We need a six-axis arc-welding robot arm, about 2,000 a year. The buyers are railway workshops and technical colleges, who buy by tender and keep their machines for a long time. Their own fitters do the repairs, so motors and the tool end have to come off on site with hand tools, and running into an end stop mustn't ruin a major piece.

It carries 6 kg at the tool flange, with the load's centre up to 100 mm in front of the flange and 100 mm to the side, plus a 12 kg wire feeder on the elbow. Reach is 1,373 mm from the base's turning axis to the wrist centre. From base to flange the axes do 150, 160, 170, 400, 400 and 500 deg/s, and turn 340, 250, 160, 380, 280 and 720 degrees. It should repeat within 0.1 mm. Keep it under 155 kg, and have it fold onto a 1,200 x 800 mm pallet, no more than 900 mm high without the torch. It bolts to the floor plates people already have, four M16 on a 260 mm square, and takes ISO 9409-1-40-4-M6 tooling. Expect spatter, grinding dust and 0 to 45 °C.

It runs from our existing cabinet: six 200 V servo amplifiers, 90 V for brakes, and two size 16B plugs on the cables. Nothing may drop when the power fails, and the arm must still know its position when the cabinet comes back on. Bring two 5 bar air lines and the tool signals up to the elbow. We're a foundry and machine shop. We can cut and grind spur gears but no other kind, and our deburring trough won't take long pieces, so keep hand work on edges rare.

The designer's answer:

**What hangs on each axis**

I number the axes J1 to J6 from the floor up. The lengths come first: J2 stands 150 mm ahead of J1, the upper arm is 600 mm, and the forearm is 615 mm, set 100 mm above J3. That gives 150 + 600 + √(100² + 615²) = 1,373 mm. The offset lifts the forearm's axis over the J3 motor, so cables can enter the forearm straight from behind.

The worst static case is everything stretched out level with both loads on. Adding up the weights, I estimate 450 N m at J2 and 135 N m at J3. At the wrist the load's centre is at most √(200² + 100²) = 224 mm from J5, so 6 × 9.81 × 0.224 = 13.2 N m, or about 14 with the wrist's own weight. J4 sees the same at worst. J6 sees 6 × 9.81 × 0.1 = 5.9 N m.

**One arm beside the turret**

The J3 motor could sit at the shoulder and work the elbow through a parallel link, which would take weight off J2. But such a link goes flat at both ends of a half turn, and the elbow needs 160 degrees. I put the J3 drive in the elbow and let J2 carry it.

A forked upper arm would be stiffer, but it would have to straddle the turret and the J2 motor, which stands out over 200 mm. A one-sided arm passes beside the turret, swings 250 degrees and folds back level for the pallet. Its price is twist, so it is a closed box. With walls of about 6.5 mm round an area of 48 × 82 mm, 4A²t/s is about 1.5 million mm⁴. The same section open on one side has about 16,000, end restraint aside.

J1's motor stands 101 mm off centre and drives a centre gear. This leaves room for a pipe of 49 mm bore up the turning axis, and the cables twist inside it instead of winding round the base.

**Where play matters, and where it doesn't**

We can make spur gears, so I try them first. At J2, 0.05 mm of play on a wheel of 100 mm radius is 0.5 mrad, or 0.6 mm at the wrist 1,223 mm away. That rules them out for the last stage of J1 to J3, which get bought cycloidal reducers with their own main bearings. J1's spur stage comes before its 32.54:1 reducer, which divides its play.

At J4 and J5 the levers are short. Three stages give 69.9:1 and 38.25:1, all spur except one bought, lapped bevel pair that turns the J5 drive across the forearm. The last pinions run on eccentric axles with 0.2 mm throw, turned from outside until 0.01 mm of play is left, then locked. With the earlier stages that leaves about 0.5 mrad at J4 and 0.6 mrad at J5, or 0.06 mm at the flange 100 mm from J5. J5's axle also moves the bevel wheel, so the bevel pinion's carrier is set afterwards against two graded pins, through a window in the gear cover. J6 gets a bought 50:1 strain-wave set.

Motor torque × ratio × 0.75 gives what each axis can hold:
- J1: 4 N m, 150:1, 450 N m. No weight acts on it. With an estimated 55 kg m² at full stretch, its 1,125 N m peak reaches 150 deg/s in 2.62 × 55 / 1,125 = 0.13 s.
- J2: 4 N m, 153:1, 459 N m against 450.
- J3: 1.4 N m, 161:1, held to the reducer's 167 N m against 135. A 1 N m motor would give only 121.
- J4 and J5: held by the amplifiers to 35 and 18 N m, against 14.
- J6: 0.35 N m, 13 N m against 5.9.

Every motor has a spring-applied brake and an absolute encoder. Four D cells in the base keep the counts.

**Castings, sheet and gears**

The base is grey iron: its weight loads no axis, and it steadies the foot. The castings above it are A356-T6 aluminium, apart from the ductile-iron J6 adapter. The large links are sand-cast, because their closed hollows need sand cores. The wrist housing and the two forearm covers are open shapes that draw from a permanent mould, so they are gravity die-cast. Castings have draft, and 2.5 mm of stock on most machined faces. The turret hood, the arm guard and the brackets are laser-cut sheet, bent where needed. Our own gears are 16MnCr5, hobbed, case-hardened and ground.

Ten M10 screws hold the arm to the J2 reducer. At 73.5 N m each pulls about 37 kN, so friction at 0.1 carries 10 × 37 × 0.1 × 52 = 1,920 N m, against a drive peak of 1,148. Each cycloidal reducer is centred by its pilot and clocked by a diamond pin, so two tight fits never fight each other.

The wrist hangs in a fork. A preloaded cross-roller ring on the thick gear side locates it both ways. The ball bearing in the thin cheek floats, so that cheek takes no end load.

**Stops that give first**

J1 to J3 end on soft S355 pins pressed into deep sockets, with room round them to bend. An overrun bends a pin, which is drilled, tapped, drawn out and replaced. The 11.8 mm J3 pin gives way at 11.8³/6 × 355 = 97 N m. Struck 20 mm from its socket that is 4.9 kN, just above the drive's peak of 412 / 0.088 = 4.7 kN. Weight can add to that: (412 + 135) / 0.088 = 6.2 kN. The 19.8 mm pins of J1 and J2 give way at 459 N m, or 10.7 kN at the tip, against 8.8 kN at J1 and, with weight, 13.5 kN at J2. J4 to J6 have software limits only.

**Wires that twist**

The trunk is loose, fine-stranded PTFE wire in a closed spatter sleeve. Along J4 it takes 190 degrees over 385 mm, about 490 degrees a metre, and more where it isn't free over the whole length. A jacketed multicore would resist that. Two sleeved loops pass the shoulder and elbow. The J6 leads coil round the hollow J5 pivot like a clock spring. The leads to the J1 to J4 motors run in conduit to sealed plugs, with different threads for power and encoder. Two 6 × 4 mm hoses and the tool signals end at a sloping panel on the elbow.

**Building and repairing it**

The J1 reducer with its pipe goes on the base, then the turret, the J1 motor and the J2 drive. The trunk is led down the pipe and made off on the loose connector plate. The upper arm follows, then the elbow as a unit, then the forearm with its finished wrist, and last the harness and covers. Notches on both sides of each joint take a 3 mm gauge blade for zeroing. J6's motor, gear and flange come out as one cartridge on four M5 screws.

**Check against the brief**

- Payload and feeder: met on paper for every axis but J2. J2 keeps only 2% in hand at full stretch, less than my estimate of the weights may be off, so it must be worked out from the model's weights and tested. Above 459 N m it needs a stronger motor, and above 490 N m a larger reducer too.
- Reach: met, 1,373 mm.
- Speeds: met within rated motor speed. J2 needs 4,080 rpm and J6 4,167, and with 4,000 rpm motors they would reach only 157 and 480 deg/s, so both have 5,000 rpm motors of the same torque. J1 shares J2's type, which saves a spare. Wound for 5,000 rpm, these motors draw about a quarter more current, some 5.8 A at J1 and J2 and 1.9 A at J6. Whether the cabinet's amplifiers can give that must be read from their ratings and tested.
- Travel: met. The elbow has 183 degrees; the others are as asked. Folded with a torch on, J6 can't turn until the elbow has opened 20 degrees.
- Repeatability of 0.1 mm: to be tested.
- Mass: met, 138 kg.
- Folded size: met, about 750 mm high, at the back of the wrist, and about 800 × 450 mm on the pallet.
- Floor plate, tool flange, cabinet plugs, air and signals: met, with four M16 on a 260 mm square, four M6 on a 40 mm circle, two 16B sockets, two hoses and ten signals. Only the sockets' pins have still to be matched to the cabinet's.
- Position memory: the cells keep it, but how long they last depends on the encoders' standby current, still to be found out.
- Power failure: every motor has a brake, but what the brakes hold is to be tested. J2's needs up to 450 / 153 = 2.9 N m.
- Spatter, dust, temperature and life of the twisting wires: to be tested. At 0 °C J4's last mesh loses 74 × 20 × 0.00001 × 2 tan 20° = 0.011 mm, as aluminium shrinks more than steel. That is all its play, so more must be left. Gear and bearing life is yet to be calculated.
- Site repair: met for J1 and J4 with the arm propped, and for J6, but missed for J2 and J3. Their motors come off with hand tools too, but the brakes go with them, and then only the fitter's own prop keeps the arm from falling on him. Before release both joints need a lock that goes in by hand first and holds at least twice the 450 and 135 N m, since those are estimates. In which pose each lock goes in, and where it can grip both castings clear of the reducer and the cables, has still to be worked out; the model has no such locks. J5's motor also comes out with hand tools, but only after opening its gear bath, and the last mesh and the bevel pair must be set again afterwards. J5 stays open until the buyers are asked.
- End stops: by calculation the pins stand the drives' peak, J3's by only about 4% and with a lasting bend. With the weight added J3's fails and J2's may, so both must be made stronger, and the cast lugs and sockets shown to outlast them. An overrun at full speed is to be tested. Replacing J1's pin means lifting the turret.
- Hand work on edges: met for the sheets, of which only one, the long arm guard, is brushed by hand. The large castings' milled outer edges have no chamfers in the model yet, and must get them on the machine.
- 2,000 a year: the processes suit it; not costed.

design.py (build123d, millimetres) builds the pieces and their assembly, and ends with product, the parts list, where each made piece names the folder of its shop programs. Part 1 of 5:

FILE: design.py
"""Six-axis arc-welding robot, 6 kg payload, 1373 mm reach, folded for transport.

Each link has a frame of its own: x to the robot's right, y forward along the link, z up.
"""
import math
from dataclasses import dataclass, replace
from functools import cache

from build123d import *


def polar(r, angle, centre=(0, 0)):
    return centre[0] + r * math.cos(math.radians(angle)), centre[1] + r * math.sin(math.radians(angle))


def bolt_circle(d, count, start=0, centre=(0, 0)):
    return [polar(d / 2, start + 360 * k / count, centre) for k in range(count)]


def bolt_arcs(d, count, pitch, middle, centre=(0, 0)):
    """Two opposite groups of holes."""
    return [polar(d / 2, middle + half + pitch * (k - (count - 1) / 2), centre) for half in (0, 180) for k in range(count)]


def grid(us, vs):
    return [(u, v) for u in us for v in vs]


def mirrored(half):
    """An outline that is symmetric about its first axis."""
    return half + [(p[0], -p[1], *p[2:]) for p in reversed(half)]


def oblong(u0, u1, v0, v1):
    return [(u0, v0), (u1, v0), (u1, v1), (u0, v1)]


def meeting(a, ra, b, rb):
    """The point ra from a and rb from b, left of the line from a to b."""
    span = math.dist(a, b)
    swing = math.acos((ra ** 2 + span ** 2 - rb ** 2) / (2 * ra * span))
    return polar(ra, math.degrees(math.atan2(b[1] - a[1], b[0] - a[0]) + swing), a)


@dataclass(frozen=True)
class Teeth:
    module: float
    count: int
    z0: float = 0
    z1: float = 0

    @property
    def r(self):
        return self.module * self.count / 2

    @property
    def tip(self):
        return round(self.module * (self.count + 2), 2)


# ---- Axes and pose
SHOULDER = (150, 450)  # J2 ahead of J1 and above the floor
UPPER_ARM, ELBOW_OFFSET, FOREARM, WRIST_LENGTH = 600, 100, 615, 100
J2_POSE, FOREARM_PITCH, J5_POSE = -90, 11, -55

# ---- Shop sizes
STOCK, DRAFT, LEAD_IN, SLIP, PRESS = 2.5, 1.5, 0.5, 0.04, 0.03
PITCH = {3: 0.5, 4: 0.7, 5: 0.8, 6: 1, 8: 1.25, 10: 1.5, 12: 1.75}
CLEAR = {3: 3.4, 4: 4.5, 5: 5.5, 6: 6.6, 8: 9, 10: 11, 12: 13.5, 16: 18}
SNUG, TIGHT, SLIDE, PILOT_PLAY = 0.006, 0.012, 0.012, 0.03  # bearing journals k5, fixed seats N7, sliding seats H7, seats of large pilots H7
FOOT_PLAY = 0.12  # of the J1 reducer in the base, where no mesh depends on it
BOND, NOTCH = 0.02, 3  # play of a seat with retaining compound; width of the witness notches and their gauge blade
END_FLOAT, AXLE_FLOAT = 0.15, 0.05  # of a gear shaft between its casing and its cover; of a hollow one between its thrust washers
DIAMOND_PRESS, DIAMOND_PLAY, DIAMOND_LAND = 0.02, 0.03, 0.2  # a diamond pin's shank over size, its head under size, the width of its lands in diameters
STOP_PRESS = {12: 0.039, 20: 0.048}  # a stop pin's ground shank over size, s6 in an H7 socket
NIP = 0.12  # a clamped bearing ring stands so far proud of its seat, more than its width may be under size
DRILL_POINT = 140
EDGE_BREAK = 0.3  # of the edges that a hand meets, on pieces too large for the tumbler
CORD, GLAND = 3.1, 2.4  # JIS B 2401 G-series O-rings, free and squeezed

# ---- Base
FOOT, FOOT_TOP = 153, 16
LOCATING_EDGE = FOOT - 2
ANCHORS = grid((-130, 130), (-130, 130))
BASE_R, BASE_TOP, BASE_BACK, J1_SEAT = 142, 225, -155, 192
J1_CARRIER_D, J1_PILOT_D, J1_PILOT, J1_FLOOR = 164, 180, 8, 34
J1_BOLT_HEADS, J1_CARRIER_TOP, J1_SLEEVE_TOP = 60, 72, 82  # above the reducer's seat
J1_CARRIER_BOLTS = bolt_circle(128, 6)
J1_CASE_BOLTS = [polar(102, a) for a in (40, 60, 153, 180, 225, 270, 300, 320)]  # clear of the turret's neck and the J2 stop, and outside the motor's O-ring
PIPE_BOLTS = bolt_circle(76, 4, 45)
J1_CARRIER_DOWEL, J1_CASE_DOWEL, J1_DRAIN, J1_OUTLET = polar(64, 210), polar(102, 202), polar(64, 90), (0, 171.5)
J1_STOP_R, STOP_BLOCK, STOP_POCKET, STOP_BOLT_SEAT = 128, (20, 32, 37), BASE_TOP - 22, 29
BASE_EARTH, EARTH_FACE = (-66, 127), -136
SCOOP_R, SCOOP_Z, SCOOP_WEB = 126, (148, 177), 14  # wedge-shaped recesses in the base's side, and half the web between a pair
SCOOPS = {0: (-1, 1), 133: (-1,), 180: (-1, 1)}  # bearing of each web, and its sides that have one
WEB_FACE, LIFT_WEB, BOX_HALF, LIFT_FACE, LIFT_BOX = BASE_R + 2, (0, 162.5), 103, 100.5, (-132, 182)  # four M12 seats for eyebolts or fork brackets
PLATE_BOLTS = grid((-91, 91), (32, 127, 208))
POWER_SOCKET, SIGNAL_SOCKET, BATTERY_BOX = (-27, 95), (-27, 160), (58, 115)
SOCKET_BOLTS = grid((-51.5, 51.5), (-16, 16))  # heavy-duty housing, size 16B
POWER_INSERT, SIGNAL_INSERT = grid(range(-27, 28, 6), range(-9, 10, 6)), grid(range(-33, 34, 6), range(-10, 11, 4))
EARTH_CONTACT = 37  # at both ends of an insert
BATTERY_BOLTS, LID_BOLTS = grid((-16, 16), (-80, 80)), [(0, -76), (0, 76)]
CELLS = grid((0,), (-52.5, -17.5, 17.5, 52.5))
AIR_INLETS, EARTH_STUD = [(-66, 54), (-36, 54)], (22, 127)
SHELF_BOLTS, SHELF_Z, SHELF_CLAMP_Y = [(-6, 64), (18, 64)], 35, -62

# ---- Turret
TURRET_R, TURRET_FOOT, DECK = 120, 250, 316
DRUM_R, DRUM_LEFT, DRUM_RIGHT, DRUM_PAD = 106, -55, 12, 562
J1_BEARING_Z, J1_SEAL_Z, J1_BOLT_SEAT = 293, 304, 280
J2_PILOT_D, J2_PILOT, J2_CARRIER_D, J2_CASE_FLANGE = 170, 7, 150, 24
J2_CASE_BOLTS = bolt_circle(190, 16)
J2_STOP, J2_CASE_DOWEL = polar(118, 237, SHOULDER), polar(95, 56)
STOP_PIN_D, STOP_SOCKET, J1_PIN_ROOT, J2_PIN_ROOT = 20, 45, TURRET_FOOT + 20, DRUM_LEFT + 8  # each pin stands in a well that lets it bend
J2_NIPPLE, NIPPLE_SEAT = (-39, 171), DRUM_PAD - 2
J1_NIPPLE, J1_PLUG = (-60, 12), (28, -74)
DRUM_MOUNT = (69, 434)
HOOD_BOLTS, OUTRIGGER_BOLTS = [(-27, -86), (8, -86)], [(-55, -28), (-52, -76)]
HOOD_BACK, HOOD_TOP, HOOD_SIDE, HOOD_CLAMP_Z = -58, 485, 26, 402
HOOD_LEFT, HOOD_FRONT = -37, 40
HOOD_TIES = [(-27, 378), (9, 458)]
OUTRIGGER_CLAMP, OUTRIGGER_TURN = (-112, -32), 10

# ---- Upper arm, from J2
ELBOW = (-UPPER_ARM, 0)
ARM_IN, ARM_RIB, ARM_OUT, ARM_POSTS = -98, -77, -131, -141
J2_FACE, J2_HUB, J3_FACE, J3_HUB = -101, -140, -115, -146
J2_BOLTS, J3_BOLTS = bolt_arcs(104, 5, 21, 0), bolt_arcs(72, 3, 32, 82)
J2_PLUGS, J3_PLUGS = bolt_circle(104, 2, 90), bolt_circle(52, 2, -8)
J2_DOWEL, J3_DOWEL = polar(52, 66), polar(36, 148)
J3_STOPS, ELBOW_PIN_D, ELBOW_SOCKET, J3_PIN_ROOT = mirrored([polar(88, 24.5, ELBOW)]), 12, 22, ARM_IN - 4
CHANNEL_FLOOR, ARM_BACK, ARM_WALL, CORE_HOLE, CORE_HOLES = -120, -66, 6, 26, [(-185, 0), (-305, 0), (-425, 0)]
GUARD_BOLTS = grid((-218, -427), (-35, 35))
GUARD_KINKS, GUARD_HALF, GUARD_TAB, GUARD_CLAMP, GUARD_ANGLE = (-199, -445), 49, 60, 46, 30

# ---- Cable clamps
STRAP_SPAN, STRAP_HEIGHT, STRAP_WIDTH, STRAP_BOLT, CUSHION = 56, 40, 20, 41, 10
TRUNK_D, LOOP_D, CLIP_BORES = 17, 14.5, (7, 5)  # bores that squeeze the bundles

# ---- Gear trains
# The third shafts of J4 and J5 run on eccentric axles, which are turned from outside until the last mesh has SET_PLAY, and locked.
# That moves the J5 bevel wheel, so the bevel pinion is set after it: its carrier is drawn against two graded pins, through a window in the gear cover.
BACKLASH, LAPPED = 0.025, 0.012  # thinning of each hobbed and each lapped tooth, in modules
SET_PLAY, THROW, AXLE_D, AXLE_TIP, CLUSTER_BORE, CLUSTER_SEAT = 0.01, 0.2, 8, 7, 11, 17
AXLE_RELIEF = (7.4, 0.5)  # diameter and width of the groove in which the grinding wheel runs out


def set_centres(pinion, wheel):
    return pinion.r + wheel.r - (2 * BACKLASH * pinion.module - SET_PLAY) / (2 * math.tan(math.radians(20)))


CENTRE_TEETH, J1_TEETH = Teeth(2, 83, 0, 16), Teeth(2, 18, 13, 31)
J4_MOTOR_TEETH, J4_WHEEL_TEETH = Teeth(1, 22, 10, 20), Teeth(1, 66, 0, 8)
J4_SECOND_TEETH, J4_THIRD_TEETH, J4_OUT_TEETH = Teeth(1, 17, 16, 26), Teeth(1.25, 17, 9, 24), Teeth(1.25, 102, 0, 12)
J5_MOTOR_TEETH, J5_WHEEL_TEETH = Teeth(0.8, 20, 7, 17), Teeth(0.8, 51, 0, 8)
BEVEL_PINION, BEVEL_WHEEL, BEVEL_FACE, BEVEL_SHIM = Teeth(1.25, 15), Teeth(1.25, 60), 10, 0.5
BEVEL_WASHER_D = 20  # laps over the bevel wheel's hub, which ends flush with its shaft, and takes the wheel's thrust
J5_THIRD_TEETH, J5_OUT_TEETH = Teeth(1, 20, 0, 11.5), Teeth(1, 75, 19.8, 27.8)
J1_MOTOR = (CENTRE_TEETH.r + J1_TEETH.r, 0)
J1_REDUCTION, J2_REDUCTION, J3_REDUCTION, J6_REDUCTION = 32.54, 153, 161, 50

# ---- Elbow casing, from J3
J4_AXIS, J4_MOTOR, J4_MESH = (0, ELBOW_OFFSET), (74, 126), -32
J4_THIRD = polar(set_centres(J4_THIRD_TEETH, J4_OUT_TEETH), J4_MESH, J4_AXIS)
J4_AXLE = polar(THROW, 90 + J4_MESH, J4_THIRD)
J4_SECOND = meeting(J4_MOTOR, J4_MOTOR_TEETH.r + J4_WHEEL_TEETH.r, J4_THIRD, J4_SECOND_TEETH.r + J4_WHEEL_TEETH.r)
GEARBOX = [(-85, 138), (-85, 55), (-38, 8), (78, 8), (142, 64), (142, 128), (36, 179), (-38, 179)]
GEAR_ROOM = [(-69, 128), (-69, 62), (-31, 25), (75, 22), (133, 70), (133, 98), (120, 122), (28, 167), (-26, 167)]
J4_MOTOR_FACE, GEARBOX_BACK, GEAR_FLOOR, GEARBOX_FRONT, J4_COVER = 84, 93, 99, 148, 8
J4_AXLE_BOSS, J4_COLLAR_Y = GEAR_FLOOR + 10 - AXLE_FLOAT, GEARBOX_FRONT + 2
RIM_BOLTS = [(133, 118), (84, 148), (31, 172), (-34, 171), (-77, 131), (-77, 64), (-32, 16), (37, 15), (106, 40)]
RIM_DOWELS, J4_PLUGS = [(-77, 78), (110, 135)], [(57, 141), (60, 33)]
J4_RING_BOLTS, ROOT_BOLTS = bolt_circle(108, 6, 30), bolt_circle(65, 8, 22.5)
J3_DRUM_R, J3_FLANGE, J3_MOTOR_FACE, CASING_WALL = 74, -68, -16, -64
J3_LUG_END = -88
FRONT_LUG = oblong(77, 96, 34, 62)  # its back runs into the gearbox, so that the stop pin gives first
REAR_LUG_FOOT, REAR_LUG_BROW = CASING_WALL - STOCK, -82  # the stop pin strikes it between these
J3_PILOT_D, J3_PILOT, J3_CARRIER_D, J3_CASE_FLANGE = 125, 18, 110, 18
J3_CASE_BOLTS = bolt_circle(136, 10)
J3_CASE_DOWEL, ROOT_PIN, CASING_MOUNT = polar(68, 18), polar(32.5, 0), (15, 110)
PAD_TOP, PAD_HOLES = 191, grid((-25, 25), (99, 141))
BOX_TOP, BOX_FRONT, BOX_RIDGE, BOX_RIGHT, PANEL_SLOPE, PANEL_LENGTH = 169, 22, -16, 26, 50, 85
AIR_OUTLETS, TOOL_SOCKET, AUX_SOCKET = [(-20, -19), (11, -19)], (6, -60), (-33, -56)
AUX_BOLTS = [(-8.5, -8.5), (8.5, 8.5)]
BOX_WINDOW, CLINCH_SHANK = oblong(-45, -5, 82, 119), 6.4
BOX_BOLTS, ELBOW_CLAMP, ELBOW_SHELF = [(0, 128), (14, 98), (-63, 94)], (-87.5, -25), 79

# ---- Forearm, from the point of the J4 axis above J3
ROOT_FACE, ROOT_SHOULDER, TUBE_D, TUBE_BORE = 150, GEARBOX_FRONT + J4_COVER + 1, 88, 76
CABLE_FACE, FORK, FORK_ROOT, GEAR_FACE, GEAR_COVER = -46, 39.5, 521, 74, 8
GASKET, GASKET_GAP, FRAME, FRAME_GAP = 2, 1.4, 5, 4  # the cable cover's sponge gasket and the J5 carrier's seal, free and squeezed
LIMITER_D = 12  # rings in the gasket, on which the cover's screws draw it tight
J5_AXIS = (FOREARM, 0)
J5_THIRD = (FOREARM - set_centres(J5_THIRD_TEETH, J5_OUT_TEETH), 0)
J5_AXLE = (J5_THIRD[0], THROW)
BEVEL_X, J5_MOTOR_FACE, CARRIER_PAD, CARRIER_TOP, GEAR_BOSS = 57, 482, 45, 70, 51.5
J5_SEAL_X, J5_COLLAR_X, J5_NUT_X = GEAR_BOSS - 11.2, GEAR_FACE + 2 + AXLE_FLOAT, GEAR_FACE + GEAR_COVER - 0.5
CARRIER_FOOT, CARRIER_HALF, CARRIER_FRONT, BEVEL_SEAT, J5_WHEEL_Y = -4, 33, 526, 507.5, 493
J5_MOTOR = (BEVEL_X - J5_MOTOR_TEETH.r - J5_WHEEL_TEETH.r, 0)
NECK_ROWS = [(305, 43.5, 43.5, 43), (330, 43.6, 44.3, 37), (341, 43.7, 44.8, 28), (348, 43.8, 45.2, 15)]  # the tube blends into the head: y, half width, half height, corner
# Sections of the head: y, left side, half height, end of the flat top, right side, its half height and its corner
FLARE_ROWS = [(322, -10, 36, 5, 39, 14, 12), (350, -10, 43, 9, 54, 22, 12)]
HEAD_ROWS = [(347, CABLE_FACE - STOCK, 45.5, 9, 52, 23, 12), (384, CABLE_FACE - STOCK, 46.7, 24, 75, 38, 2), (447, CABLE_FACE - STOCK, 48.8, 44, 75, 47, 2), (497, CABLE_FACE - STOCK, 50.5, 44, 75, 48, 2)]
GEAR_SIDE = mirrored([(379, 37, 6), (420, 43, 60), (456, 53, 40), (560, 56, 200), (657, 47, 10), (665, 14, 30)])
J5_ROOM = mirrored([(485, 35, 8), (509, 35, 0), (530, 42, 10), (632, 42.5, 40), (658, 17, 36)])
CABLE_SIDE = mirrored([(347, 45, 4), (500, 50, 12), (526, 37, 20), (652, 37, 36.9)])
CABLE_WINDOW = mirrored([(357, 24, 6), (372, 34, 6), (474, 34, 6), (486, 26, 6)])
GEAR_COVER_BOLTS = mirrored([(420, 37), (460, 45), (536, 49), (592, 48), (650, 39)])
GEAR_COVER_DOWELS, J5_PLUGS = [(564, -49), (490, 45)], [(564, 35), (620, -30)]
CABLE_COVER_BOLTS = mirrored([(358, 37), (492, 41)])
CARRIER_BOLTS, CARRIER_DOWEL, RETAINER_BOLTS = mirrored([(515, 16)]), (518, 25), mirrored([(BEVEL_X, 14)])
CARRIER_SHIFT, SETTING_D, SETTING_SHANK = 0.5, 14, 6  # the carrier's travel each way; head and shank of the pins that set it
SETTING_PINS = mirrored([(CARRIER_FRONT + SETTING_D / 2, 30)])
GEAR_WINDOW, LID_EDGE, WINDOW_BOLTS = (505, 542, -38, 38), (493, 554, -44, 44), grid((499, 548), (-36, 36))
J5_RING_BORE, J5_RING_D, J5_RING_WIDTH, J5_RING_X, J5_RING_PCD = 40, 51, 5, 45, 59  # the cross-roller ring that locates the wrist
J5_BOSS, J5_RING_BOLTS = J5_RING_X + J5_RING_WIDTH - NIP, bolt_circle(J5_RING_PCD, 6, 30)
PIVOT_FLOOR, PIVOT_FLOAT = CABLE_FACE + 5.5, 0.3  # the cable side's bearing floats in the cheek
J5_PIN, *J5_BOLTS = bolt_circle(28, 10)
FOREARM_CLIP, CLIP_RIB, CHEEK_CLIP = (375, -14), -20, (532, -15)

# ---- Wrist, from J5
WRIST_HALF, WRIST_BACK = 38, -81
ADAPTER_HALF, ADAPTER_BACK, ADAPTER_PLATE, ADAPTER_FRONT, SPLINE_SEAT = FORK - 1, 32, 47, 76, 46
WRIST_MOUTH = oblong(-WRIST_HALF, WRIST_HALF, -50, 44)
WRIST_ROOM = [(-31, -33), (-21, -44), (21, -44), (31, -33), (31, 31), (-31, 31)]
WRIST_PAD, FLANGE_ROOM = 24, 12  # inner face of the pad behind the final gear; depth of the room for the J6 motor's flange
WRIST_SEAT, SLEEVE_STOP, J5_PILOT_D, J5_HUB_D = 34.5, 37, 36, 36.5  # seats of the final gear and its sleeve
PIVOT_SEAT, PIVOT_D, PIVOT_GRIP = -36, 31, 5
COIL_DRUM_D, COIL_X, COIL_TIE, WRIST_BUNDLE = 37, -52, 70, 5.5  # the J6 leads coil round the pivot's head, and are tied to it at this bearing
FLANGE_PIN, J6_PORT, J6_PORT_FACE = polar(19.5, 292), (0, 62), 43
CARTRIDGE_BOLTS, CARTRIDGE_DOWELS = grid((-31, 31), (-43, 37)), [(-18, 38), (18, 38)]
SPLINE_BOLTS, J6_RING_BOLTS = bolt_circle(54, 12, 15), bolt_circle(70, 8, 22.5)
CUP_BOLTS, FLANGE_BOLTS = bolt_circle(19, 6), [polar(19.5, a + b) for a in (0, 90, 180) for b in (-14, 14)]
TOOL_BOLTS, TOOL_DOWEL = bolt_circle(40, 4, 45), (0, -20)  # ISO 9409-1-40-4-M6


@dataclass(frozen=True)
class Servo:
    """A bought AC servo motor: flange face on z = 0, shaft toward +z, sockets on +y."""
    name: str
    size: float
    body: float
    flange: float
    pilot: float
    spigot: float
    pcd: float
    bolt: int
    ends: tuple  # of stator, brake and pulse coder behind the face
    shaft: tuple  # diameter, shoulder, end
    key: int
    stud: int
    grams: tuple  # stator, rotor, brake, pulse coder

    def bolts(self, centre=(0, 0)):
        return bolt_circle(self.pcd, 4, -45, centre)


LARGE = Servo("AC servo motor 4 Nm 5000 rpm 200 V with 90 V brake and absolute encoder", 130, 130, 9, 110, 5, 145, 8, (125, 178, 207), (16, 12, 42), 5, 10, (4700, 1600, 1500, 300))
MEDIUM = Servo("AC servo motor 1 Nm 5000 rpm 200 V with 90 V brake and absolute encoder", 90, 86, 6, 80, 3, 100, 6, (66, 132, 162), (10, 6, 25), 3, 5, (1700, 550, 850, 200))
LONG = replace(MEDIUM, name="AC servo motor 1.4 Nm 5000 rpm 200 V with 90 V brake and absolute encoder", ends=(80, 146, 176), grams=(2020, 660, 850, 200))  # J3: the same frame with a longer stack
SMALL = Servo("AC servo motor 0.65 Nm 4000 rpm 200 V with 90 V brake and absolute encoder", 60, 58, 6, 50, 3, 70, 5, (54, 80, 96), (8, 3.5, 20), 2, 0, (560, 170, 260, 60))
TINY = Servo("AC servo motor 0.35 Nm 5000 rpm 200 V with 90 V brake and absolute encoder", 60, 42, 5, 50, 3, 70, 5, (58, 86, 103), (8, 8, 23), 2, 0, (380, 110, 190, 50))


# ======== Sketches and features

WAY = {"+X": Vector(1, 0, 0), "-X": Vector(-1, 0, 0), "+Y": Vector(0, 1, 0), "-Y": Vector(0, -1, 0), "+Z": Vector(0, 0, 1), "-Z": Vector(0, 0, -1)}
CUT = Mode.SUBTRACT


def point(axis, level, at=(0, 0)):
    """The point at that level along the axis; at holds the other two coordinates in their order."""
    u, v = at[:2]
    return Vector({"X": (level, u, v), "Y": (u, level, v), "Z": (u, v, level)}[axis[-1]])


def across(axis, level):
    """The sketch plane across an axis."""
    flat = {"X": Plane.YZ, "Y": Plane.XZ, "Z": Plane.XY}[axis[-1]]
    return Plane(point(axis, level), flat.x_dir, flat.z_dir)


def on(side, level, at=(0, 0), spin=0):
    """A place whose z points to that side."""
    return Location(Plane(point(side, level, at), (0, 1, 0) if side[1] == "X" else (1, 0, 0), WAY[side])) * Rot(0, 0, spin)


def shifted(spots, centre):
    return [(centre[0] + u, centre[1] + v) for u, v in spots]


def corners(points, r=0):
    """Start, middle and end of the arc at each corner (u, v) or (u, v, radius) of an outline."""
    found = []
    for before, here, after in zip(points[-1:] + points[:-1], points, points[1:] + points[:1]):
        p, radius = Vector(*here[:2]), here[2] if len(here) > 2 else r
        back, ahead = (Vector(*before[:2]) - p).normalized(), (Vector(*after[:2]) - p).normalized()
        half = math.radians(back.get_angle(ahead)) / 2
        leg = radius / math.tan(half)
        found.append((p + back * leg, p + (back + ahead).normalized() * (radius / math.sin(half) - radius) if radius else p, p + ahead * leg))
    return found


def anticlockwise(points):
    return points if sum(a[0] * b[1] - b[0] * a[1] for a, b in zip(points, points[1:] + points[:1])) > 0 else points[::-1]


def outline(points, r=0):
    arcs = corners(anticlockwise(points), r)
    with BuildLine() as rim:
        for (start, middle, end), following in zip(arcs, arcs[1:] + arcs[:1]):
            if (end - start).length > 1e-6:
                ThreePointArc(start, middle, end)
            if (following[0] - end).length > 1e-6:
                Line(end, following[0])
    face = Face(rim.wire())
    return face if face.normal_at().Z > 0 else -face


def disc(d, at=(0, 0)):
    return Face(Wire.make_circle(d / 2, Plane((*at, 0))))


def prism(axis, sketch, a, b, draft=0, edge=0, mode=Mode.ADD):
    """Extrudes a sketch from level a to level b, narrowing by the draft; the far edge is rounded."""
    plane = across(axis, a)
    with BuildPart() as feature:
        extrude(sketch, abs(b - a), dir=(0, 0, 1), taper=draft)
        if edge:
            fillet(feature.faces().sort_by(Axis.Z)[-1].edges(), edge)
        if plane.z_dir.dot(point(axis, b - a)) < 0:
            mirror(about=Plane.XY, mode=Mode.REPLACE)
    add(plane.location * feature.part, mode=mode)


def barrel(side, profile, at=(0, 0), mode=Mode.ADD):
    """Revolves a profile of (radius, level) or (radius, level, fillet) about the axis through at."""
    with BuildPart() as feature:
        revolve(Plane.XZ * outline(profile), Axis.Z)
    add(on(side, 0, at) * feature.part, mode=mode)


def rod(d, z0, z1, at=(0, 0), edge=0, mode=Mode.ADD):
    prism("Z", disc(d, at), z0, z1, edge=edge, mode=mode)


def sign(side):
    return 1 if side[0] == "+" else -1


@dataclass
class Facing:
    """All that stands over level within the box is milled away."""
    name: str
    side: str
    level: float
    box: tuple
    height: float = 6
    r: float = 0  # the cutter's radius, where walls bound the box
    cored: bool = False  # only its walls have stock

    def cut(self):
        prism(self.side, outline(oblong(*self.box), self.r), self.level, self.level + sign(self.side) * self.height, mode=CUT)


@dataclass
class Bore:
    """Round recesses from top down to floor; a seat has a lead-in."""
    name: str
    side: str
    top: float
    floor: float
    d: float
    spots: tuple = ((0, 0),)
    seat: bool = False
    cored: float = 0  # what is open before the cut

    def cut(self):
        r, deep = self.d / 2, abs(self.top - self.floor)
        mouth = [(r, -LEAD_IN), (r + LEAD_IN, 0)] if self.seat else [(r, 0)]
        sink(self, [(0, -deep), (r, -deep), *mouth, (0, 0)])


@dataclass
class Spigot:
    """A round boss, milled free from top down to floor as far out as clear."""
    name: str
    side: str
    top: float
    floor: float
    d: float
    clear: float
    spots: tuple = ((0, 0),)

    def cut(self):
        r, deep = self.d / 2, abs(self.top - self.floor)
        sink(self, [(r, -deep), (self.clear / 2, -deep), (self.clear / 2, 0), (r - LEAD_IN, 0), (r, -LEAD_IN)])


@dataclass
class Holes:
    """Holes to depth under top: "drill", "ream" or "tap"; a blind one ends in its drill's point."""
    name: str
    side: str
    top: float
    depth: float
    d: float
    spots: list
    kind: str = "drill"
    through: bool = False
    beyond: float = 0  # the drill goes on so much further
    chamfer: float = 0  # of the mouth

    @property
    def drill(self):
        return round(self.d - {"drill": 0, "ream": 0.2, "tap": PITCH.get(self.d)}[self.kind] + 0.001, 1)

    @property
    def drilled(self):
        return self.depth + self.beyond + (0.5 if self.through else 2 * PITCH[self.d] if self.kind == "tap" else self.kind == "ream")

    @property
    def cone(self):
        return self.drill / 2 / math.tan(math.radians(DRILL_POINT / 2))

    def cut(self):
        r, core = self.d / 2, self.drill / 2
        if self.through:
            end = [(0, -self.drilled), (r, -self.drilled)]
        else:
            end = [(0, -self.drilled - self.cone), (core, -self.drilled)] + [(core, -self.depth), (r, -self.depth)] * (self.kind != "drill")
        sink(self, [*end, *[(r, -self.chamfer)] * bool(self.chamfer), (r + self.chamfer, 0), (0, 0)])


def notch(side, face, a, b, depth=1.5):
    """A witness notch from a to b. Each axis has one on both of its links; at its zero a gauge blade drops into the pair"""
    return Facing("witness notch", side, face - sign(side) * depth, (a[0] - NOTCH / 2, b[0] + NOTCH / 2, a[1] - NOTCH / 2, b[1] + NOTCH / 2), depth, NOTCH / 2)


def sink(feature, profile):
    with BuildPart() as tool:
        revolve(Plane.XZ * outline(profile), Axis.Z)
    add([on(feature.side, feature.top, at) * tool.part for at in feature.spots], mode=CUT)


def machine(features):
    for feature in features:
        feature.cut()


@dataclass
class Turned:
    """A piece of revolution from z = 0: outer and inner are runs of (diameter, up to z)."""
    outer: list
    inner: list = ()
    teeth: Teeth = None
    key: int = 0  # width of a DIN 6885 keyway in the bore
    cuts: list = ()
    edge: float = 0.3
    taper: tuple = ()  # lead-in for a seal's lip: place of the chamfer that it replaces in the outer contour, length, rise

    @property
    def length(self):
        return self.outer[-1][1]

    @property
    def keyway(self):
        return self.inner[0][0] / 2 + {2: 1, 3: 1.4, 5: 2.3}[self.key]

    def contour(self, inside=False):
        """Points (radius, z) along one side, with each outside corner chamfered."""
        runs, out = (self.inner, -1) if inside else (self.outer, 1)
        points, z0 = [], 0

        def broken(k, j):
            """Chamfer of run k toward run j: a low step keeps a face for the tool's nose, a very low one is all chamfer."""
            step = (runs[k][0] - runs[j][0]) / 2 * out if 0 <= j < len(runs) else math.inf
            return max(step, 0) if step < 0.6 else min(self.edge, round(step - 0.55, 1))
        for k, (d, z1) in enumerate(runs):
            r, first, last = d / 2, broken(k, k - 1), broken(k, k + 1)
            points += [(r - first * out, z0), (r, z0 + first)] if first else [(r, z0)]
            points += [(r, z1 - last), (r - last * out, z1)] if last else [(r, z1)]
            z0 = z1
        points = [p for p, following in zip(points, points[1:] + [(0, -1)]) if math.dist(p, following) > 1e-6]
        if self.taper and not inside:
            k, length, rise = self.taper
            step = 1 if k >= 0 else -1
            r, z = points[k + step][0], points[k][1]
            points[k], points[k + step] = (r - rise, z), (r, z + step * length)
        return points or [(0, 0), (0, self.length)]


def gap_angle(teeth, r, thinning=BACKLASH):
    """Half the angle of a tooth gap at radius r: 20 degree involute, radial under the base circle."""
    pressure = math.radians(20)
    roll = math.acos(min(1, teeth.r * math.cos(pressure) / r))
    return math.degrees((math.pi / 2 + thinning) / teeth.count + math.tan(roll) - roll - math.tan(pressure) + pressure)


def tooth_gaps(teeth):
    """The ring round a wheel's teeth, with a gap on +x."""
    m, root = teeth.module, teeth.r - 1.25 * teeth.module
    foot = max(teeth.r * math.cos(math.radians(20)), root + 0.35 * m)
    flank = [(r, gap_angle(teeth, r)) for r in (foot, teeth.r + 0.1 * m, teeth.r + 1.05 * m)]
    floor = math.degrees(0.19 * m / root)
    blend = [(root, floor), (root + 0.2 * (foot - root), 0.38 * floor + 0.62 * flank[0][1]), flank[0]]
    edges, pitch = [], 360 / teeth.count
    for k in range(teeth.count):
        for hand in (-1, 1):
            edges += [Edge.make_three_point_arc(*(polar(r, k * pitch + hand * a) for r, a in arc)) for arc in (flank, blend)]
        r, a = flank[-1]
        edges += [Edge.make_line(polar(root, k * pitch - floor), polar(root, k * pitch + floor)), Edge.make_line(polar(r, k * pitch + a), polar(r, (k + 1) * pitch - a))]
    return Face(Wire.make_circle(teeth.r + 3 * m), [Wire(edges)])


def turned(sizes):
    with BuildPart() as piece:
        barrel("+Z", sizes.contour() + sizes.contour(inside=True)[::-1])
        if sizes.key:
            prism("Z", outline(oblong(0, sizes.keyway, -sizes.key / 2, sizes.key / 2)), 0, sizes.length, mode=CUT)
        machine(sizes.cuts)
        if sizes.teeth:
            prism("Z", tooth_gaps(sizes.teeth), sizes.teeth.z0, sizes.teeth.z1, mode=CUT)
    return piece.part


K_FACTOR = 0.38


def allowance(t, angle=90):
    """Length of a bend in the flat; the inside radius is one thickness."""
    return math.radians(abs(angle)) * t * (1 + K_FACTOR)


def gain(t, angle=90):
    """How far a bend's line lies beyond the corner of its inside faces."""
    return allowance(t, angle) / 2 - t * math.tan(math.radians(abs(angle) / 2))


@dataclass
class Sheet:
    """A flat blank on z = 0. Holes are (d, spots); a bend is (from, to, angle) and folds what lies left of it, outer flanges first."""
    t: float
    edge: list
    holes: list = ()
    windows: list = ()
    bends: list = ()
    taps: list = ()
    cuts: list = ()


def bend_frame(a, b):
    return Location(Plane((*a, 0), Vector(*b) - Vector(*a), (0, 0, 1)))


def bend_move(t, a, b, angle):
    """Takes a flange from the flat to its folded place."""
    frame, centre = bend_frame(a, b), Pos(0, -allowance(t, angle) / 2, 2 * t if angle > 0 else -t)
    return frame * centre * Rot(angle, 0, 0) * centre.inverse() * Pos(0, -allowance(t, angle), 0) * frame.inverse()


def folded(sheet):
    t = sheet.t
    with BuildPart() as piece:
        prism("Z", outline(sheet.edge), 0, t)
        for window in sheet.windows:
            prism("Z", outline(window), 0, t, mode=CUT)
        for d, spots in (*sheet.holes, *sheet.taps):
            with Locations(*spots):
                Cylinder(d / 2, 3 * t, mode=CUT)
        machine(sheet.cuts)
        for a, b, angle in sheet.bends:
            frame, half, span = bend_frame(a, b), allowance(t, angle) / 2, math.dist(a, b)
            extrude(frame * outline(oblong(-0.01, span + 0.01, -half, half)), t, dir=(0, 0, 1), mode=CUT)
            body, flange = sorted(piece.solids(), key=lambda s: Plane(frame).to_local_coords(s.center()).Y)
            ends = [f for f in body.faces() if all(abs(Plane(frame).to_local_coords(Vector(v)).Y + half) < 1e-4 for v in f.vertices())]
            hinge = Axis((0, -half, 2 * t if angle > 0 else -t), (angle, 0, 0)).located(frame)
            add(body, mode=Mode.REPLACE)
            revolve(ends, hinge, abs(angle))
            add(bend_move(t, a, b, angle) * flange)
    return piece.part


def soft(points, r):
    """An outline whose corners, where they name no radius, have this one."""
    return [p if len(p) > 2 else (*p, r) for p in points]


# ======== Castings

@cache
def base_casting():
    with BuildPart() as hollow:
        barrel("+Z", [(0, -STOCK), (133, -STOCK), (130, 198, 8), (104, 198, 5), (103, J1_SEAT - J1_FLOOR + 4), (99, J1_SEAT - J1_FLOOR), (0, J1_SEAT - J1_FLOOR)])
        for bearing in SCOOPS:
            prism("Z", Rot(0, 0, bearing) * outline(oblong(SCOOP_R - 9, BASE_R, -70, 70)), SCOOP_Z[0] - 9, BASE_TOP, mode=CUT)
    with BuildPart() as base:
        prism("Z", outline(mirrored([(-FOOT, FOOT - 9), (9 - FOOT, FOOT), (FOOT - 9, FOOT), (FOOT, FOOT - 9)]), 4), -STOCK, FOOT_TOP, DRAFT, 2)
        prism("X", outline(shifted([(-2, 1), (3, -4), (3, 1)], (LOCATING_EDGE, FOOT_TOP))), -FOOT, FOOT, mode=CUT)  # the milled edge runs out into a cast chamfer
        barrel("+Z", [(0, 0), (BASE_R + 8, 0), (BASE_R + 8, FOOT_TOP - 1), (BASE_R + 3.6, FOOT_TOP + 3, 6), (BASE_R, BASE_TOP + STOCK), (0, BASE_TOP + STOCK)])
        prism("Z", outline(oblong(-BOX_HALF, BOX_HALF, BASE_BACK - 6, -60), 5), -STOCK, BASE_TOP - 2, 1, 4)  # connector box
        for side in (-1, 1):  # seats of the eyebolts
            prism("X", outline(oblong(-SCOOP_WEB, SCOOP_WEB, *SCOOP_Z)), side * 135, side * WEB_FACE)
            prism("X", disc(32, LIFT_BOX), side * 95, side * LIFT_FACE)
        prism("Y", disc(24, J1_OUTLET), 135, BASE_R + 2.5, edge=1)  # seat of the grease plug
        for bearing, sides in SCOOPS.items():
            for side in sides:
                with BuildPart(mode=Mode.PRIVATE) as scoop:
                    prism("X", outline(oblong(side * SCOOP_WEB, side * 80, *SCOOP_Z), 5), WEB_FACE + 1, SCOOP_R, 3, 3)
                add(Rot(0, 0, bearing) * scoop.part, mode=CUT)
        add(hollow.part, mode=CUT)
        prism("Y", outline(oblong(-110, 110, -5, BASE_TOP)), BASE_BACK - 10, BASE_BACK - STOCK, mode=CUT)
        prism("Y", outline(oblong(-82, 82, 31, 199), 4), BASE_BACK - 10, -110, mode=CUT)
        prism("Y", outline(oblong(-82, 82, 31, 154), 4), -110, -96, mode=CUT)
        prism("Z", disc(184), BASE_TOP + STOCK, J1_SEAT + 6, DRAFT, 3, CUT)
        rod(92, 150, 200, mode=CUT)
        prism("Z", outline(oblong(-26, 26, BASE_BACK + 1.5, -100), 5), BASE_TOP + STOCK, 183, edge=3)  # boss of the stop block
        prism("Y", outline(oblong(-11, 11, 160, 204), 5), 98, 136)  # carries the grease outlet
        prism("Y", outline(shifted(oblong(-22, 9, -9, 9), BASE_EARTH), 4), EARTH_FACE - 2, -108)  # earth lug
    return base.part


BASE_CUTS = [
    Facing("foot", "-Z", 0, (-165, 165, -165, 165)),
    Facing("locating edge", "-Z", FOOT_TOP + 1, (-175, 175, LOCATING_EDGE, FOOT + 20), FOOT_TOP + 1, 10),
    Holes("anchor holes", "-Z", 0, FOOT_TOP, CLEAR[16], ANCHORS, through=True),
    Facing("top ring", "+Z", BASE_TOP, (-145, 145, -157, 145)),
    Bore("room for the reducer", "+Z", BASE_TOP, J1_SEAT + 4, 190, cored=92),
    Bore("carrier seat", "+Z", J1_SEAT + 4, J1_SEAT, J1_CARRIER_D + FOOT_PLAY, seat=True, cored=92),
    Holes("carrier bolts", "+Z", J1_SEAT, 23, 12, J1_CARRIER_BOLTS, "tap"),  # blind: their heads lie in the grease
    Holes("holes for range stops", "+Z", BASE_TOP, 16, 12, bolt_circle(2 * J1_STOP_R, 12, 15), "tap"),
    Holes("carrier dowel", "+Z", J1_SEAT, 12, 8, [J1_CARRIER_DOWEL], "ream"),
    Holes("grease way", "+Z", J1_SEAT, J1_SEAT - J1_OUTLET[1] + 5, 10, [J1_DRAIN]),  # takes in the point of the outlet's drill
    Holes("grease outlet", "+Y", BASE_R + 2.5, 14, 10, [J1_OUTLET], "tap", beyond=63),
    Facing("stop pocket", "+Z", STOP_POCKET, (-STOP_BLOCK[0] / 2 - SLIP, STOP_BLOCK[0] / 2 + SLIP, -J1_STOP_R - 21, -J1_STOP_R + 19), BASE_TOP - STOP_POCKET, 4),
    Holes("stop bolt", "+Z", STOP_POCKET, 13.5, 8, [(0, -J1_STOP_R - 1)], "tap"),
    notch("+Z", BASE_TOP, (4 - BASE_R, 0), (3 - TURRET_R, 0)),
    Facing("plate face", "-Y", BASE_BACK, (-105, 105, -2, BASE_TOP), 7),
    Holes("plate screws", "-Y", BASE_BACK, 11, 5, PLATE_BOLTS, "tap"),
    Bore("earth spot", "-Y", EARTH_FACE - 2, EARTH_FACE, 30, [BASE_EARTH]),
    Holes("earth screw", "-Y", EARTH_FACE, 11, 5, [BASE_EARTH], "tap"),
    *(Holes("lifting thread", side, sign(side) * face, depth, 12, [at], "tap", True) for side in ("+X", "-X") for face, depth, at in ((WEB_FACE, 27, LIFT_WEB), (LIFT_FACE, 18.5, LIFT_BOX))),
]


@cache
def turret_casting():
    low, high = TURRET_FOOT - STOCK, DECK + STOCK
    neck = outline([(50, 300), (96, 270), (135, 290, 20), (218, 376), SHOULDER, (50, SHOULDER[1])])
    with BuildPart() as turret:
        prism("X", neck, -20, DRUM_LEFT + 3, DRAFT, 6)
        prism("X", neck, -20, DRUM_RIGHT - 3, DRAFT, 6)
        prism("X", outline([(64, 290), (127, 301), (202, 379), (150, 436), (64, 436)], 8), DRUM_RIGHT, -26, DRAFT, 5, CUT)
        prism("Z", disc(2 * TURRET_R), low, high, DRAFT, 8)
        prism("Z", outline(oblong(30, J1_MOTOR[0] + 69, -69, 69), 18), low, high, DRAFT)  # J1 motor seat
        prism("Z", outline(oblong(-31, 31, 80, J1_STOP_R + 31), 28), low, J1_PIN_ROOT + STOP_SOCKET + 7, DRAFT, 8)  # lug of the J1 stop pin
        barrel("+X", [(0, DRUM_LEFT - STOCK), (DRUM_R, DRUM_LEFT - STOCK), (DRUM_R + 1, -20), (DRUM_R, DRUM_RIGHT + STOCK, 16), (0, DRUM_RIGHT + STOCK)], SHOULDER)
        for end in (DRUM_LEFT - STOCK, DRUM_RIGHT - 5):  # boss of the J2 stop pin, run into the drum and the neck's rear wall
            prism("X", outline(shifted(oblong(-33, 20.5, -20.5, 42), J2_STOP), 20), -20, end, DRAFT)
        prism("X", outline(oblong(138, 187, 530, DRUM_PAD), 2), -29, DRUM_LEFT - STOCK, DRAFT)  # pad of the grease nipple
        rod(168, low, J1_BEARING_Z - STOCK, edge=3, mode=CUT)  # gear room
        rod(38, high, TURRET_FOOT + 15, J1_MOTOR, 3, CUT)
        prism("Z", outline(oblong(70, J1_MOTOR[0], -15, 15), 2), TURRET_FOOT + 18, J1_BEARING_Z - 6, mode=CUT)
        prism("Z", outline(oblong(129, 160, -58, 58), 10), low, 293, 2, 5, CUT)  # pocket under the motor seat
        rod(56, low, high, mode=CUT)
        prism("X", disc(158, SHOULDER), DRUM_LEFT - STOCK, -12, edge=5, mode=CUT)  # reducer room
        prism("X", disc(44, SHOULDER), -20, 20, mode=CUT)
    return turret.part


TURRET_CUTS = [
    Facing("underside", "-Z", TURRET_FOOT, (-125, 175, -125, 164)),
    Bore("gear room", "-Z", TURRET_FOOT, J1_BEARING_Z, 173, cored=56),
    Bore("J1 reducer seat", "-Z", TURRET_FOOT, TURRET_FOOT + J1_PILOT + GLAND, J1_PILOT_D + PILOT_PLAY, seat=True, cored=173),
    Bore("centre bearing seat", "-Z", J1_BEARING_Z, J1_BEARING_Z + 10.5, 85 + SLIP, seat=True, cored=56),
    Bore("oil seal seat", "-Z", J1_BEARING_Z + 10.5, J1_SEAL_Z + 9, 72, seat=True, cored=56),
    Bore("pipe hole", "-Z", J1_SEAL_Z + 9, DECK + 3, 60, cored=56),
    Holes("case bolts", "-Z", TURRET_FOOT, DECK + STOCK - TURRET_FOOT, CLEAR[10], J1_CASE_BOLTS, through=True),
    Holes("case dowel", "-Z", TURRET_FOOT, 12, 8, [J1_CASE_DOWEL], "ream"),
    Bore("well of the stop pin", "-Z", TURRET_FOOT, J1_PIN_ROOT, 44, [(0, J1_STOP_R)]),
    Bore("socket of the stop pin", "-Z", J1_PIN_ROOT, J1_PIN_ROOT + STOP_SOCKET, STOP_PIN_D, [(0, J1_STOP_R)], True),
    notch("-Z", TURRET_FOOT, (-TURRET_R - 3, 0), (3 - TURRET_R, 0), 6),
    Facing("J2 reducer face", "-X", DRUM_LEFT, (40, 260, 330, 565)),
    Bore("J2 reducer seat", "-X", DRUM_LEFT, DRUM_LEFT + J2_PILOT + GLAND, J2_PILOT_D + PILOT_PLAY, [SHOULDER], True, 150),
    Bore("datum of the motor seat", "-X", -12, DRUM_RIGHT + STOCK + 1, 50, [SHOULDER], True, 44),
    Holes("J2 case screws", "-X", DRUM_LEFT, 18, 8, shifted(J2_CASE_BOLTS, SHOULDER), "tap"),
    Holes("case dowel", "-X", DRUM_LEFT, 12, 8, shifted([J2_CASE_DOWEL], SHOULDER), "ream"),
    Bore("well of the stop pin", "-X", DRUM_LEFT, J2_PIN_ROOT, 30, [J2_STOP]),
    Bore("socket of the stop pin", "-X", J2_PIN_ROOT, J2_PIN_ROOT + STOP_SOCKET, STOP_PIN_D, [J2_STOP], True),
    notch("-X", DRUM_LEFT, (SHOULDER[0], DRUM_PAD - 4), (SHOULDER[0], DRUM_PAD + 3), 6),
    Facing("J2 motor face", "+X", DRUM_RIGHT, (45, 255, 345, 555)),
    Bore("J2 motor seat", "+X", DRUM_RIGHT, DRUM_RIGHT - LARGE.spigot - GLAND, LARGE.pilot + PILOT_PLAY, [SHOULDER], True, 44),
    Holes("J2 motor screws", "+X", DRUM_RIGHT, 13, 8, LARGE.bolts(SHOULDER), "tap"),
    Holes("tie mount", "+X", DRUM_RIGHT, 8, 4, [DRUM_MOUNT], "tap"),
    Facing("deck", "+Z", DECK, (-150, 200, -150, 24), 4, 10),
    Facing("J1 motor face", "+Z", DECK, (34, 200, 0, 150), 4, 10),
    Bore("J1 motor seat", "+Z", DECK, DECK - LARGE.spigot - GLAND, LARGE.pilot + PILOT_PLAY, [J1_MOTOR], True),
    Bore("pinion room", "+Z", DECK - LARGE.spigot - GLAND, TURRET_FOOT + 12, 46, [J1_MOTOR]),
    Bore("bolt heads", "+Z", DECK + STOCK, J1_BOLT_SEAT, 20, J1_CASE_BOLTS, cored=CLEAR[10]),
    Holes("J1 motor screws", "+Z", DECK, 13, 8, LARGE.bolts(J1_MOTOR), "tap"),
    Holes("bracket screws", "+Z", DECK, 13, 6, HOOD_BOLTS + OUTRIGGER_BOLTS, "tap"),
    Holes("J1 grease ports", "+Z", DECK, DECK - J1_BEARING_Z, 6, [J1_NIPPLE, J1_PLUG], "tap", True),
    Bore("nipple seat", "+Z", DRUM_PAD, NIPPLE_SEAT, 14, [J2_NIPPLE]),
    Holes("J2 nipple", "+Z", NIPPLE_SEAT, 9, 6, [J2_NIPPLE], "tap"),
    Holes("J2 grease way", "+Z", NIPPLE_SEAT, 36, 4, [J2_NIPPLE], through=True),
]

ARM_WAIST = [(-215, 53, 420), (-420, 47, 900)]
ARM_SIDE = [(91, 45, 60), (24, 95, 8), (-70, 94, 90), *ARM_WAIST, (-662, 65, 60), (-662, -65, 60), *((y, -z, r) for y, z, r in ARM_WAIST[::-1]), (-30, -91, 90), (91, -91, 90)]


ARM_SPINE = [(-112, 58, ARM_RIB - 3), (-150, 53, ARM_BACK), (-225, 45, ARM_BACK), (-450, 42, ARM_BACK), (-498, 28, ARM_BACK - 4), (-523, 12, ARM_RIB)]  # y, half width, back
ARM_ROOM = [(-128, 62, 46, -12), (-155, 58, 46, 0), (-225, 46, 39, 0), (-330, 43, 37, 0), (-450, 42, 36, 0), (-482, 30, 24, -4)]  # y, half width at the floor, half width at the back plus 4, set-back


@cache
def upper_arm_room():
    """The cored hollow that makes the arm a closed box."""
    floor, back = CHANNEL_FLOOR + ARM_WALL, ARM_BACK - ARM_WALL
    with BuildPart() as room:
        loft([across("Y", y) * outline(mirrored([(floor, wide, 6), (ARM_IN, wide + 0.5, 10), (back + inset, narrow - 4, 6)])) for y, wide, narrow, inset in ARM_ROOM], ruled=True)
    return room.part

def j2_lug(face, back, tip):
    """Meets the J2 stop pin about 2 degrees beyond the range; face and back are bearings, tip is a radius."""
    prism("X", outline([polar(108.5, face), polar(tip, face), polar(132, back), polar(108.5, back), polar(108.5, (face + back) / 2)], 3), ARM_IN, ARM_RIB + 1, DRAFT)


def lug_root(lug):
    """The edges where a lug along x stands on its pad."""
    return lug.faces().filter_by(Axis.X).sort_by(Axis.X)[1].inner_wires()[0].edges()


@cache
def upper_arm_casting():
    with BuildPart() as channel:
        prism("X", outline(mirrored([(-100, 52), (-215, 36, 60), (-420, 35, 60), (-540, 38)]), 14), ARM_OUT - 1, CHANNEL_FLOOR, 2, 4)
        prism("Z", outline([(CHANNEL_FLOOR + 1, -90), (CHANNEL_FLOOR + 1, -497), (ARM_OUT - 2, -521), (ARM_OUT - 2, -90)]), -60, 60, mode=Mode.INTERSECT)
    with BuildPart() as rear_lug:  # a pad bears it where it passes the arm's lower edge
        prism("X", outline([(-130, -51), (-81, -101), (-5, -86), (-100, -33)], 5), ARM_IN, ARM_IN - 12, DRAFT, 3)
        j2_lug(229.5, 203, 124)
        fillet(lug_root(rear_lug), 3)
    with BuildPart() as arm:
        prism("X", outline(ARM_SIDE), ARM_IN, ARM_RIB, DRAFT)
        prism("Z", outline([(ARM_IN, -71), (ARM_RIB, -112, 6), (ARM_RIB, -477, 6), (ARM_IN, -524)]), -100, 100, mode=Mode.INTERSECT)
        prism("X", disc(214), ARM_RIB, ARM_IN, 2, mode=CUT)  # clears the J2 reducer
        with BuildPart() as outer:
            prism("X", outline(ARM_SIDE), ARM_IN, ARM_OUT, DRAFT)
            chamfer(outer.faces().sort_by(Axis.X)[0].edges(), 7)
        loft([across("Y", y) * outline(mirrored([(ARM_IN - 2, half + 3, 0), (back, half - 2, 8)])) for y, half, back in ARM_SPINE], ruled=True)
        for at, r, face in (((0, 0), 67, J2_HUB), (ELBOW, 49, J3_HUB)):  # hubs, blended into the side
            barrel("-X", [(0, -ARM_OUT - 6), (r + 9, -ARM_OUT - 6), (r + 6, -ARM_OUT - 0.3), (r + 1.5, -ARM_OUT + 0.4, 4), (r, STOCK - face, 4), (0, STOCK - face)], at)
        prism("X", disc(76), J2_HUB - STOCK, J2_HUB + 6, 20, 3, CUT)
        add([channel.part, upper_arm_room()], mode=CUT)
        for at in CORE_HOLES:
            prism("X", disc(CORE_HOLE, at), ARM_IN, ARM_BACK + 5, DRAFT, mode=CUT)
        j2_lug(133.5, 157, 121)
        add(rear_lug.part)
        for y, z in GUARD_BOLTS:
            prism("X", disc(18, (y, z)), CHANNEL_FLOOR + 3, ARM_POSTS - STOCK, DRAFT)
    return arm.part


UPPER_ARM_CUTS = [
    Bore("J2 carrier seat", "+X", ARM_IN, J2_FACE, J2_CARRIER_D + PILOT_PLAY, seat=True),
    Bore("J3 carrier seat", "+X", ARM_IN, J3_FACE, J3_CARRIER_D + PILOT_PLAY, [ELBOW], True),
    Holes("J2 dowel", "+X", J2_FACE, 12, 8, [J2_DOWEL], "ream"),
    Holes("J3 dowel", "+X", J3_FACE, 12, 8, shifted([J3_DOWEL], ELBOW), "ream"),
    Bore("wells of the stop pins", "+X", ARM_RIB, J3_PIN_ROOT, 20, J3_STOPS),
    Holes("sockets of the stop pins", "+X", J3_PIN_ROOT, ELBOW_SOCKET, ELBOW_PIN_D, J3_STOPS, "ream"),
    notch("+X", ARM_RIB + 1, (-116, 0), (-104, 0), 6),
    notch("+X", ARM_RIB + 3, (-526, 0), (-516, 0), 6),
    Facing("shoulder hub", "-X", J2_HUB, (-70, 70, -70, 70)),
    Facing("elbow hub", "-X", J3_HUB, (-652, -548, -52, 52)),
    Bore("cover posts", "-X", ARM_POSTS - STOCK, ARM_POSTS, 20, GUARD_BOLTS),
    Holes("J2 bolts", "-X", J2_HUB, J2_FACE - J2_HUB, CLEAR[10], J2_BOLTS, through=True),
    Holes("J3 bolts", "-X", J3_HUB, J3_FACE - J3_HUB, CLEAR[10], shifted(J3_BOLTS, ELBOW), through=True),
    Holes("J2 grease ports", "-X", J2_HUB, J2_FACE - J2_HUB, 8, J2_PLUGS, "tap", True),
    Holes("J3 grease ports", "-X", J3_HUB, J3_FACE - J3_HUB, 8, shifted(J3_PLUGS, ELBOW), "tap", True),
    Holes("cover screws", "-X", ARM_POSTS, 15, 8, GUARD_BOLTS, "tap"),
]


@cache
def elbow_casing_casting():
    front = GEARBOX_FRONT + STOCK
    mx, mz = J4_MOTOR
    face = [(-71, 61.5), (-58, 52.5)]
    with BuildPart() as rear_lug:  # on a foot between the drum and the box's pad; its end is bevelled, so that the stop pin bears low and gives first
        prism("X", outline(oblong(-80, -20, 20, 90)), -55, REAR_LUG_FOOT)
        prism("X", outline([*face, (-37, 71), (-71, 71)], 3), REAR_LUG_FOOT, J3_LUG_END, edge=1)
        fillet(lug_root(rear_lug), 3)
        prism("X", outline([(-71, 30), (-60, 30), (-25, 62), (-25, 88), (-71, 88)], 3), -55, J3_LUG_END, mode=Mode.INTERSECT)
        split(bisect_by=Plane((REAR_LUG_BROW, *face[0]), z_dir=(1, *polar(1, 55))))
    with BuildPart() as casing:
        prism("Y", outline(GEARBOX, 8), front, GEARBOX_BACK, 1, 4)
        prism("Z", outline(oblong(-36, 36, GEARBOX_BACK - 2, front), 3), 170, PAD_TOP + STOCK)  # equipment pad
        prism("Y", outline(oblong(mx - 47, mx + 50, mz - 47, mz + 47), 9), GEAR_FLOOR - 2, J4_MOTOR_FACE - STOCK, DRAFT)
        prism("Y", disc(66, J4_AXIS), GEAR_FLOOR - 2, 88, DRAFT, 2)
        prism("Y", disc(36, J4_SECOND), GEAR_FLOOR - 2, J4_MOTOR_FACE - STOCK, DRAFT)  # boss behind the second shaft
        barrel("+X", [(0, J3_FLANGE - STOCK), (J3_DRUM_R, J3_FLANGE - STOCK), (J3_DRUM_R, -44, 10), (64, J3_MOTOR_FACE + STOCK), (0, J3_MOTOR_FACE + STOCK)])
        prism("X", outline([(100, 10), (100, 132), (25, 138), (-38, 138), (-71, 100), (-71, 0), (45, -55), (80, 2)], 5), -48, CASING_WALL + 2, edge=2)  # side wall
        prism("X", outline([(24, 137), (-37, 137), (-70, 100), (-70, 77), (24, 77)], 5), -55, CASING_WALL - STOCK)  # pad of the connector box
        prism("Z", outline([(-58, 72), (CASING_WALL + 2.3, 72), (CASING_WALL + 1.5, GEARBOX_BACK - 0.5, 16), (-80, GEARBOX_BACK + 0.3), (-80, 96), (-58, 96)]), 58, 131)  # blend into the gearbox
        prism("X", outline([(100, 12), (100, 60), (20, 60), (45, -45), (80, 4)], 5), -50, -24, edge=3)  # web
        prism("X", outline(oblong(10, 100, 120, 174), 3), -46, -55, edge=2)  # upright of the top rib
        prism("Z", outline([(-52, 10), (-42, 10), (24, 100), (-52, 100)], 2), 166, 174)  # top rib
        prism("X", outline(FRONT_LUG, 3), -55, J3_LUG_END, edge=1)  # this lug and the rear one meet the J3 stops
        add(rear_lug.part)
        prism("Y", outline(GEAR_ROOM, 8), front, GEAR_FLOOR, 1, 2, CUT)
        prism("Y", disc(22, J4_AXLE), GEAR_FLOOR - 2, J4_AXLE_BOSS + STOCK, DRAFT)  # carries the tip of the eccentric axle
        prism("X", disc(84), J3_FLANGE - STOCK, -29, mode=CUT)
        prism("X", disc(118), J3_FLANGE - STOCK, -50, mode=CUT)
        prism("X", disc(30), -30, 0, mode=CUT)
        prism("Y", disc(44, J4_AXIS), 80, 100, mode=CUT)
        prism("X", outline(BOX_WINDOW, 12), -70, -40, mode=CUT)  # cable window
    return casing.part


ELBOW_CASING_CUTS = [
    Facing("cover face", "+Y", GEARBOX_FRONT, (-90, 145, 0, 198)),
    Bore("room for the output gear", "+Y", GEARBOX_FRONT, ROOT_FACE - 32, J4_OUT_TEETH.tip + 6, [J4_AXIS], cored=126),
    Bore("bearing seat", "+Y", GEAR_FLOOR, GEAR_FLOOR - 5, 19 + SLIDE, [J4_SECOND], True),
    Bore("relief", "+Y", GEAR_FLOOR - 5, GEAR_FLOOR - 6, 16, [J4_SECOND]),
    Bore("axle boss", "+Y", J4_AXLE_BOSS + STOCK, J4_AXLE_BOSS, 28, [J4_AXLE]),
    Bore("room for the second wheel", "+Y", J4_AXLE_BOSS, GEAR_FLOOR + 1, J4_WHEEL_TEETH.tip + 2, [J4_SECOND], cored=72),
    Holes("axle", "+Y", J4_AXLE_BOSS, 9.5, AXLE_TIP, [J4_AXLE], "ream"),
    Bore("oil seal seat", "+Y", GEAR_FLOOR, GEAR_FLOOR - 7, 52, [J4_AXIS], True, 44),
    Holes("cover screws", "+Y", GEARBOX_FRONT, 14, 5, RIM_BOLTS, "tap"),
    Holes("dowels", "+Y", GEARBOX_FRONT, 8, 5, RIM_DOWELS, "ream"),
    Bore("J3 reducer face", "-X", J3_FLANGE - STOCK, J3_FLANGE, 2 * J3_DRUM_R + 2, cored=118),
    Bore("J3 reducer seat", "-X", J3_FLANGE, J3_FLANGE + J3_PILOT + GLAND, J3_PILOT_D + PILOT_PLAY, seat=True, cored=84),
    Bore("datum of the motor seat", "-X", -29, J3_MOTOR_FACE + STOCK + 1, 36, seat=True, cored=30),
    Holes("J3 case screws", "-X", J3_FLANGE, 14, 6, J3_CASE_BOLTS, "tap"),
    Holes("case dowel", "-X", J3_FLANGE, 8, 5, [J3_CASE_DOWEL], "ream"),
    notch("-X", J3_FLANGE, (0, -J3_DRUM_R - 3), (0, 2 - J3_DRUM_R), 6),
    Facing("box pad", "-X", CASING_WALL, (-95, 36, 76, 160), 3, 10),
    Holes("box screws", "-X", CASING_WALL, 16, 6, BOX_BOLTS, "tap", True),
    Holes("tie mount", "-X", CASING_WALL, 16, 4, [CASING_MOUNT], "tap", True),
    Bore("J3 motor face", "+X", J3_MOTOR_FACE + STOCK, J3_MOTOR_FACE, 132, cored=30),
    Bore("J3 motor seat", "+X", J3_MOTOR_FACE, J3_MOTOR_FACE - MEDIUM.spigot - GLAND, MEDIUM.pilot + SLIDE, seat=True, cored=30),
    Holes("J3 motor screws", "+X", J3_MOTOR_FACE, 10, 6, MEDIUM.bolts(), "tap"),
    Facing("J4 motor face", "-Y", J4_MOTOR_FACE, (23, 150, 40, 200), 3, 10),
    Bore("J4 motor seat", "-Y", J4_MOTOR_FACE, J4_MOTOR_FACE + MEDIUM.spigot + GLAND, MEDIUM.pilot + SLIDE, [J4_MOTOR], True),
    Bore("pinion hole", "-Y", J4_MOTOR_FACE + MEDIUM.spigot + GLAND, GEAR_FLOOR + 1, 27, [J4_MOTOR]),
    Holes("J4 motor screws", "-Y", J4_MOTOR_FACE, 9.5, 6, MEDIUM.bolts(J4_MOTOR)[:3], "tap"),
    Facing("equipment pad", "+Z", PAD_TOP, (-38, 38, 88, 152)),
    Holes("pad holes", "+Z", PAD_TOP, 10, 6, PAD_HOLES, "tap", chamfer=1),
]
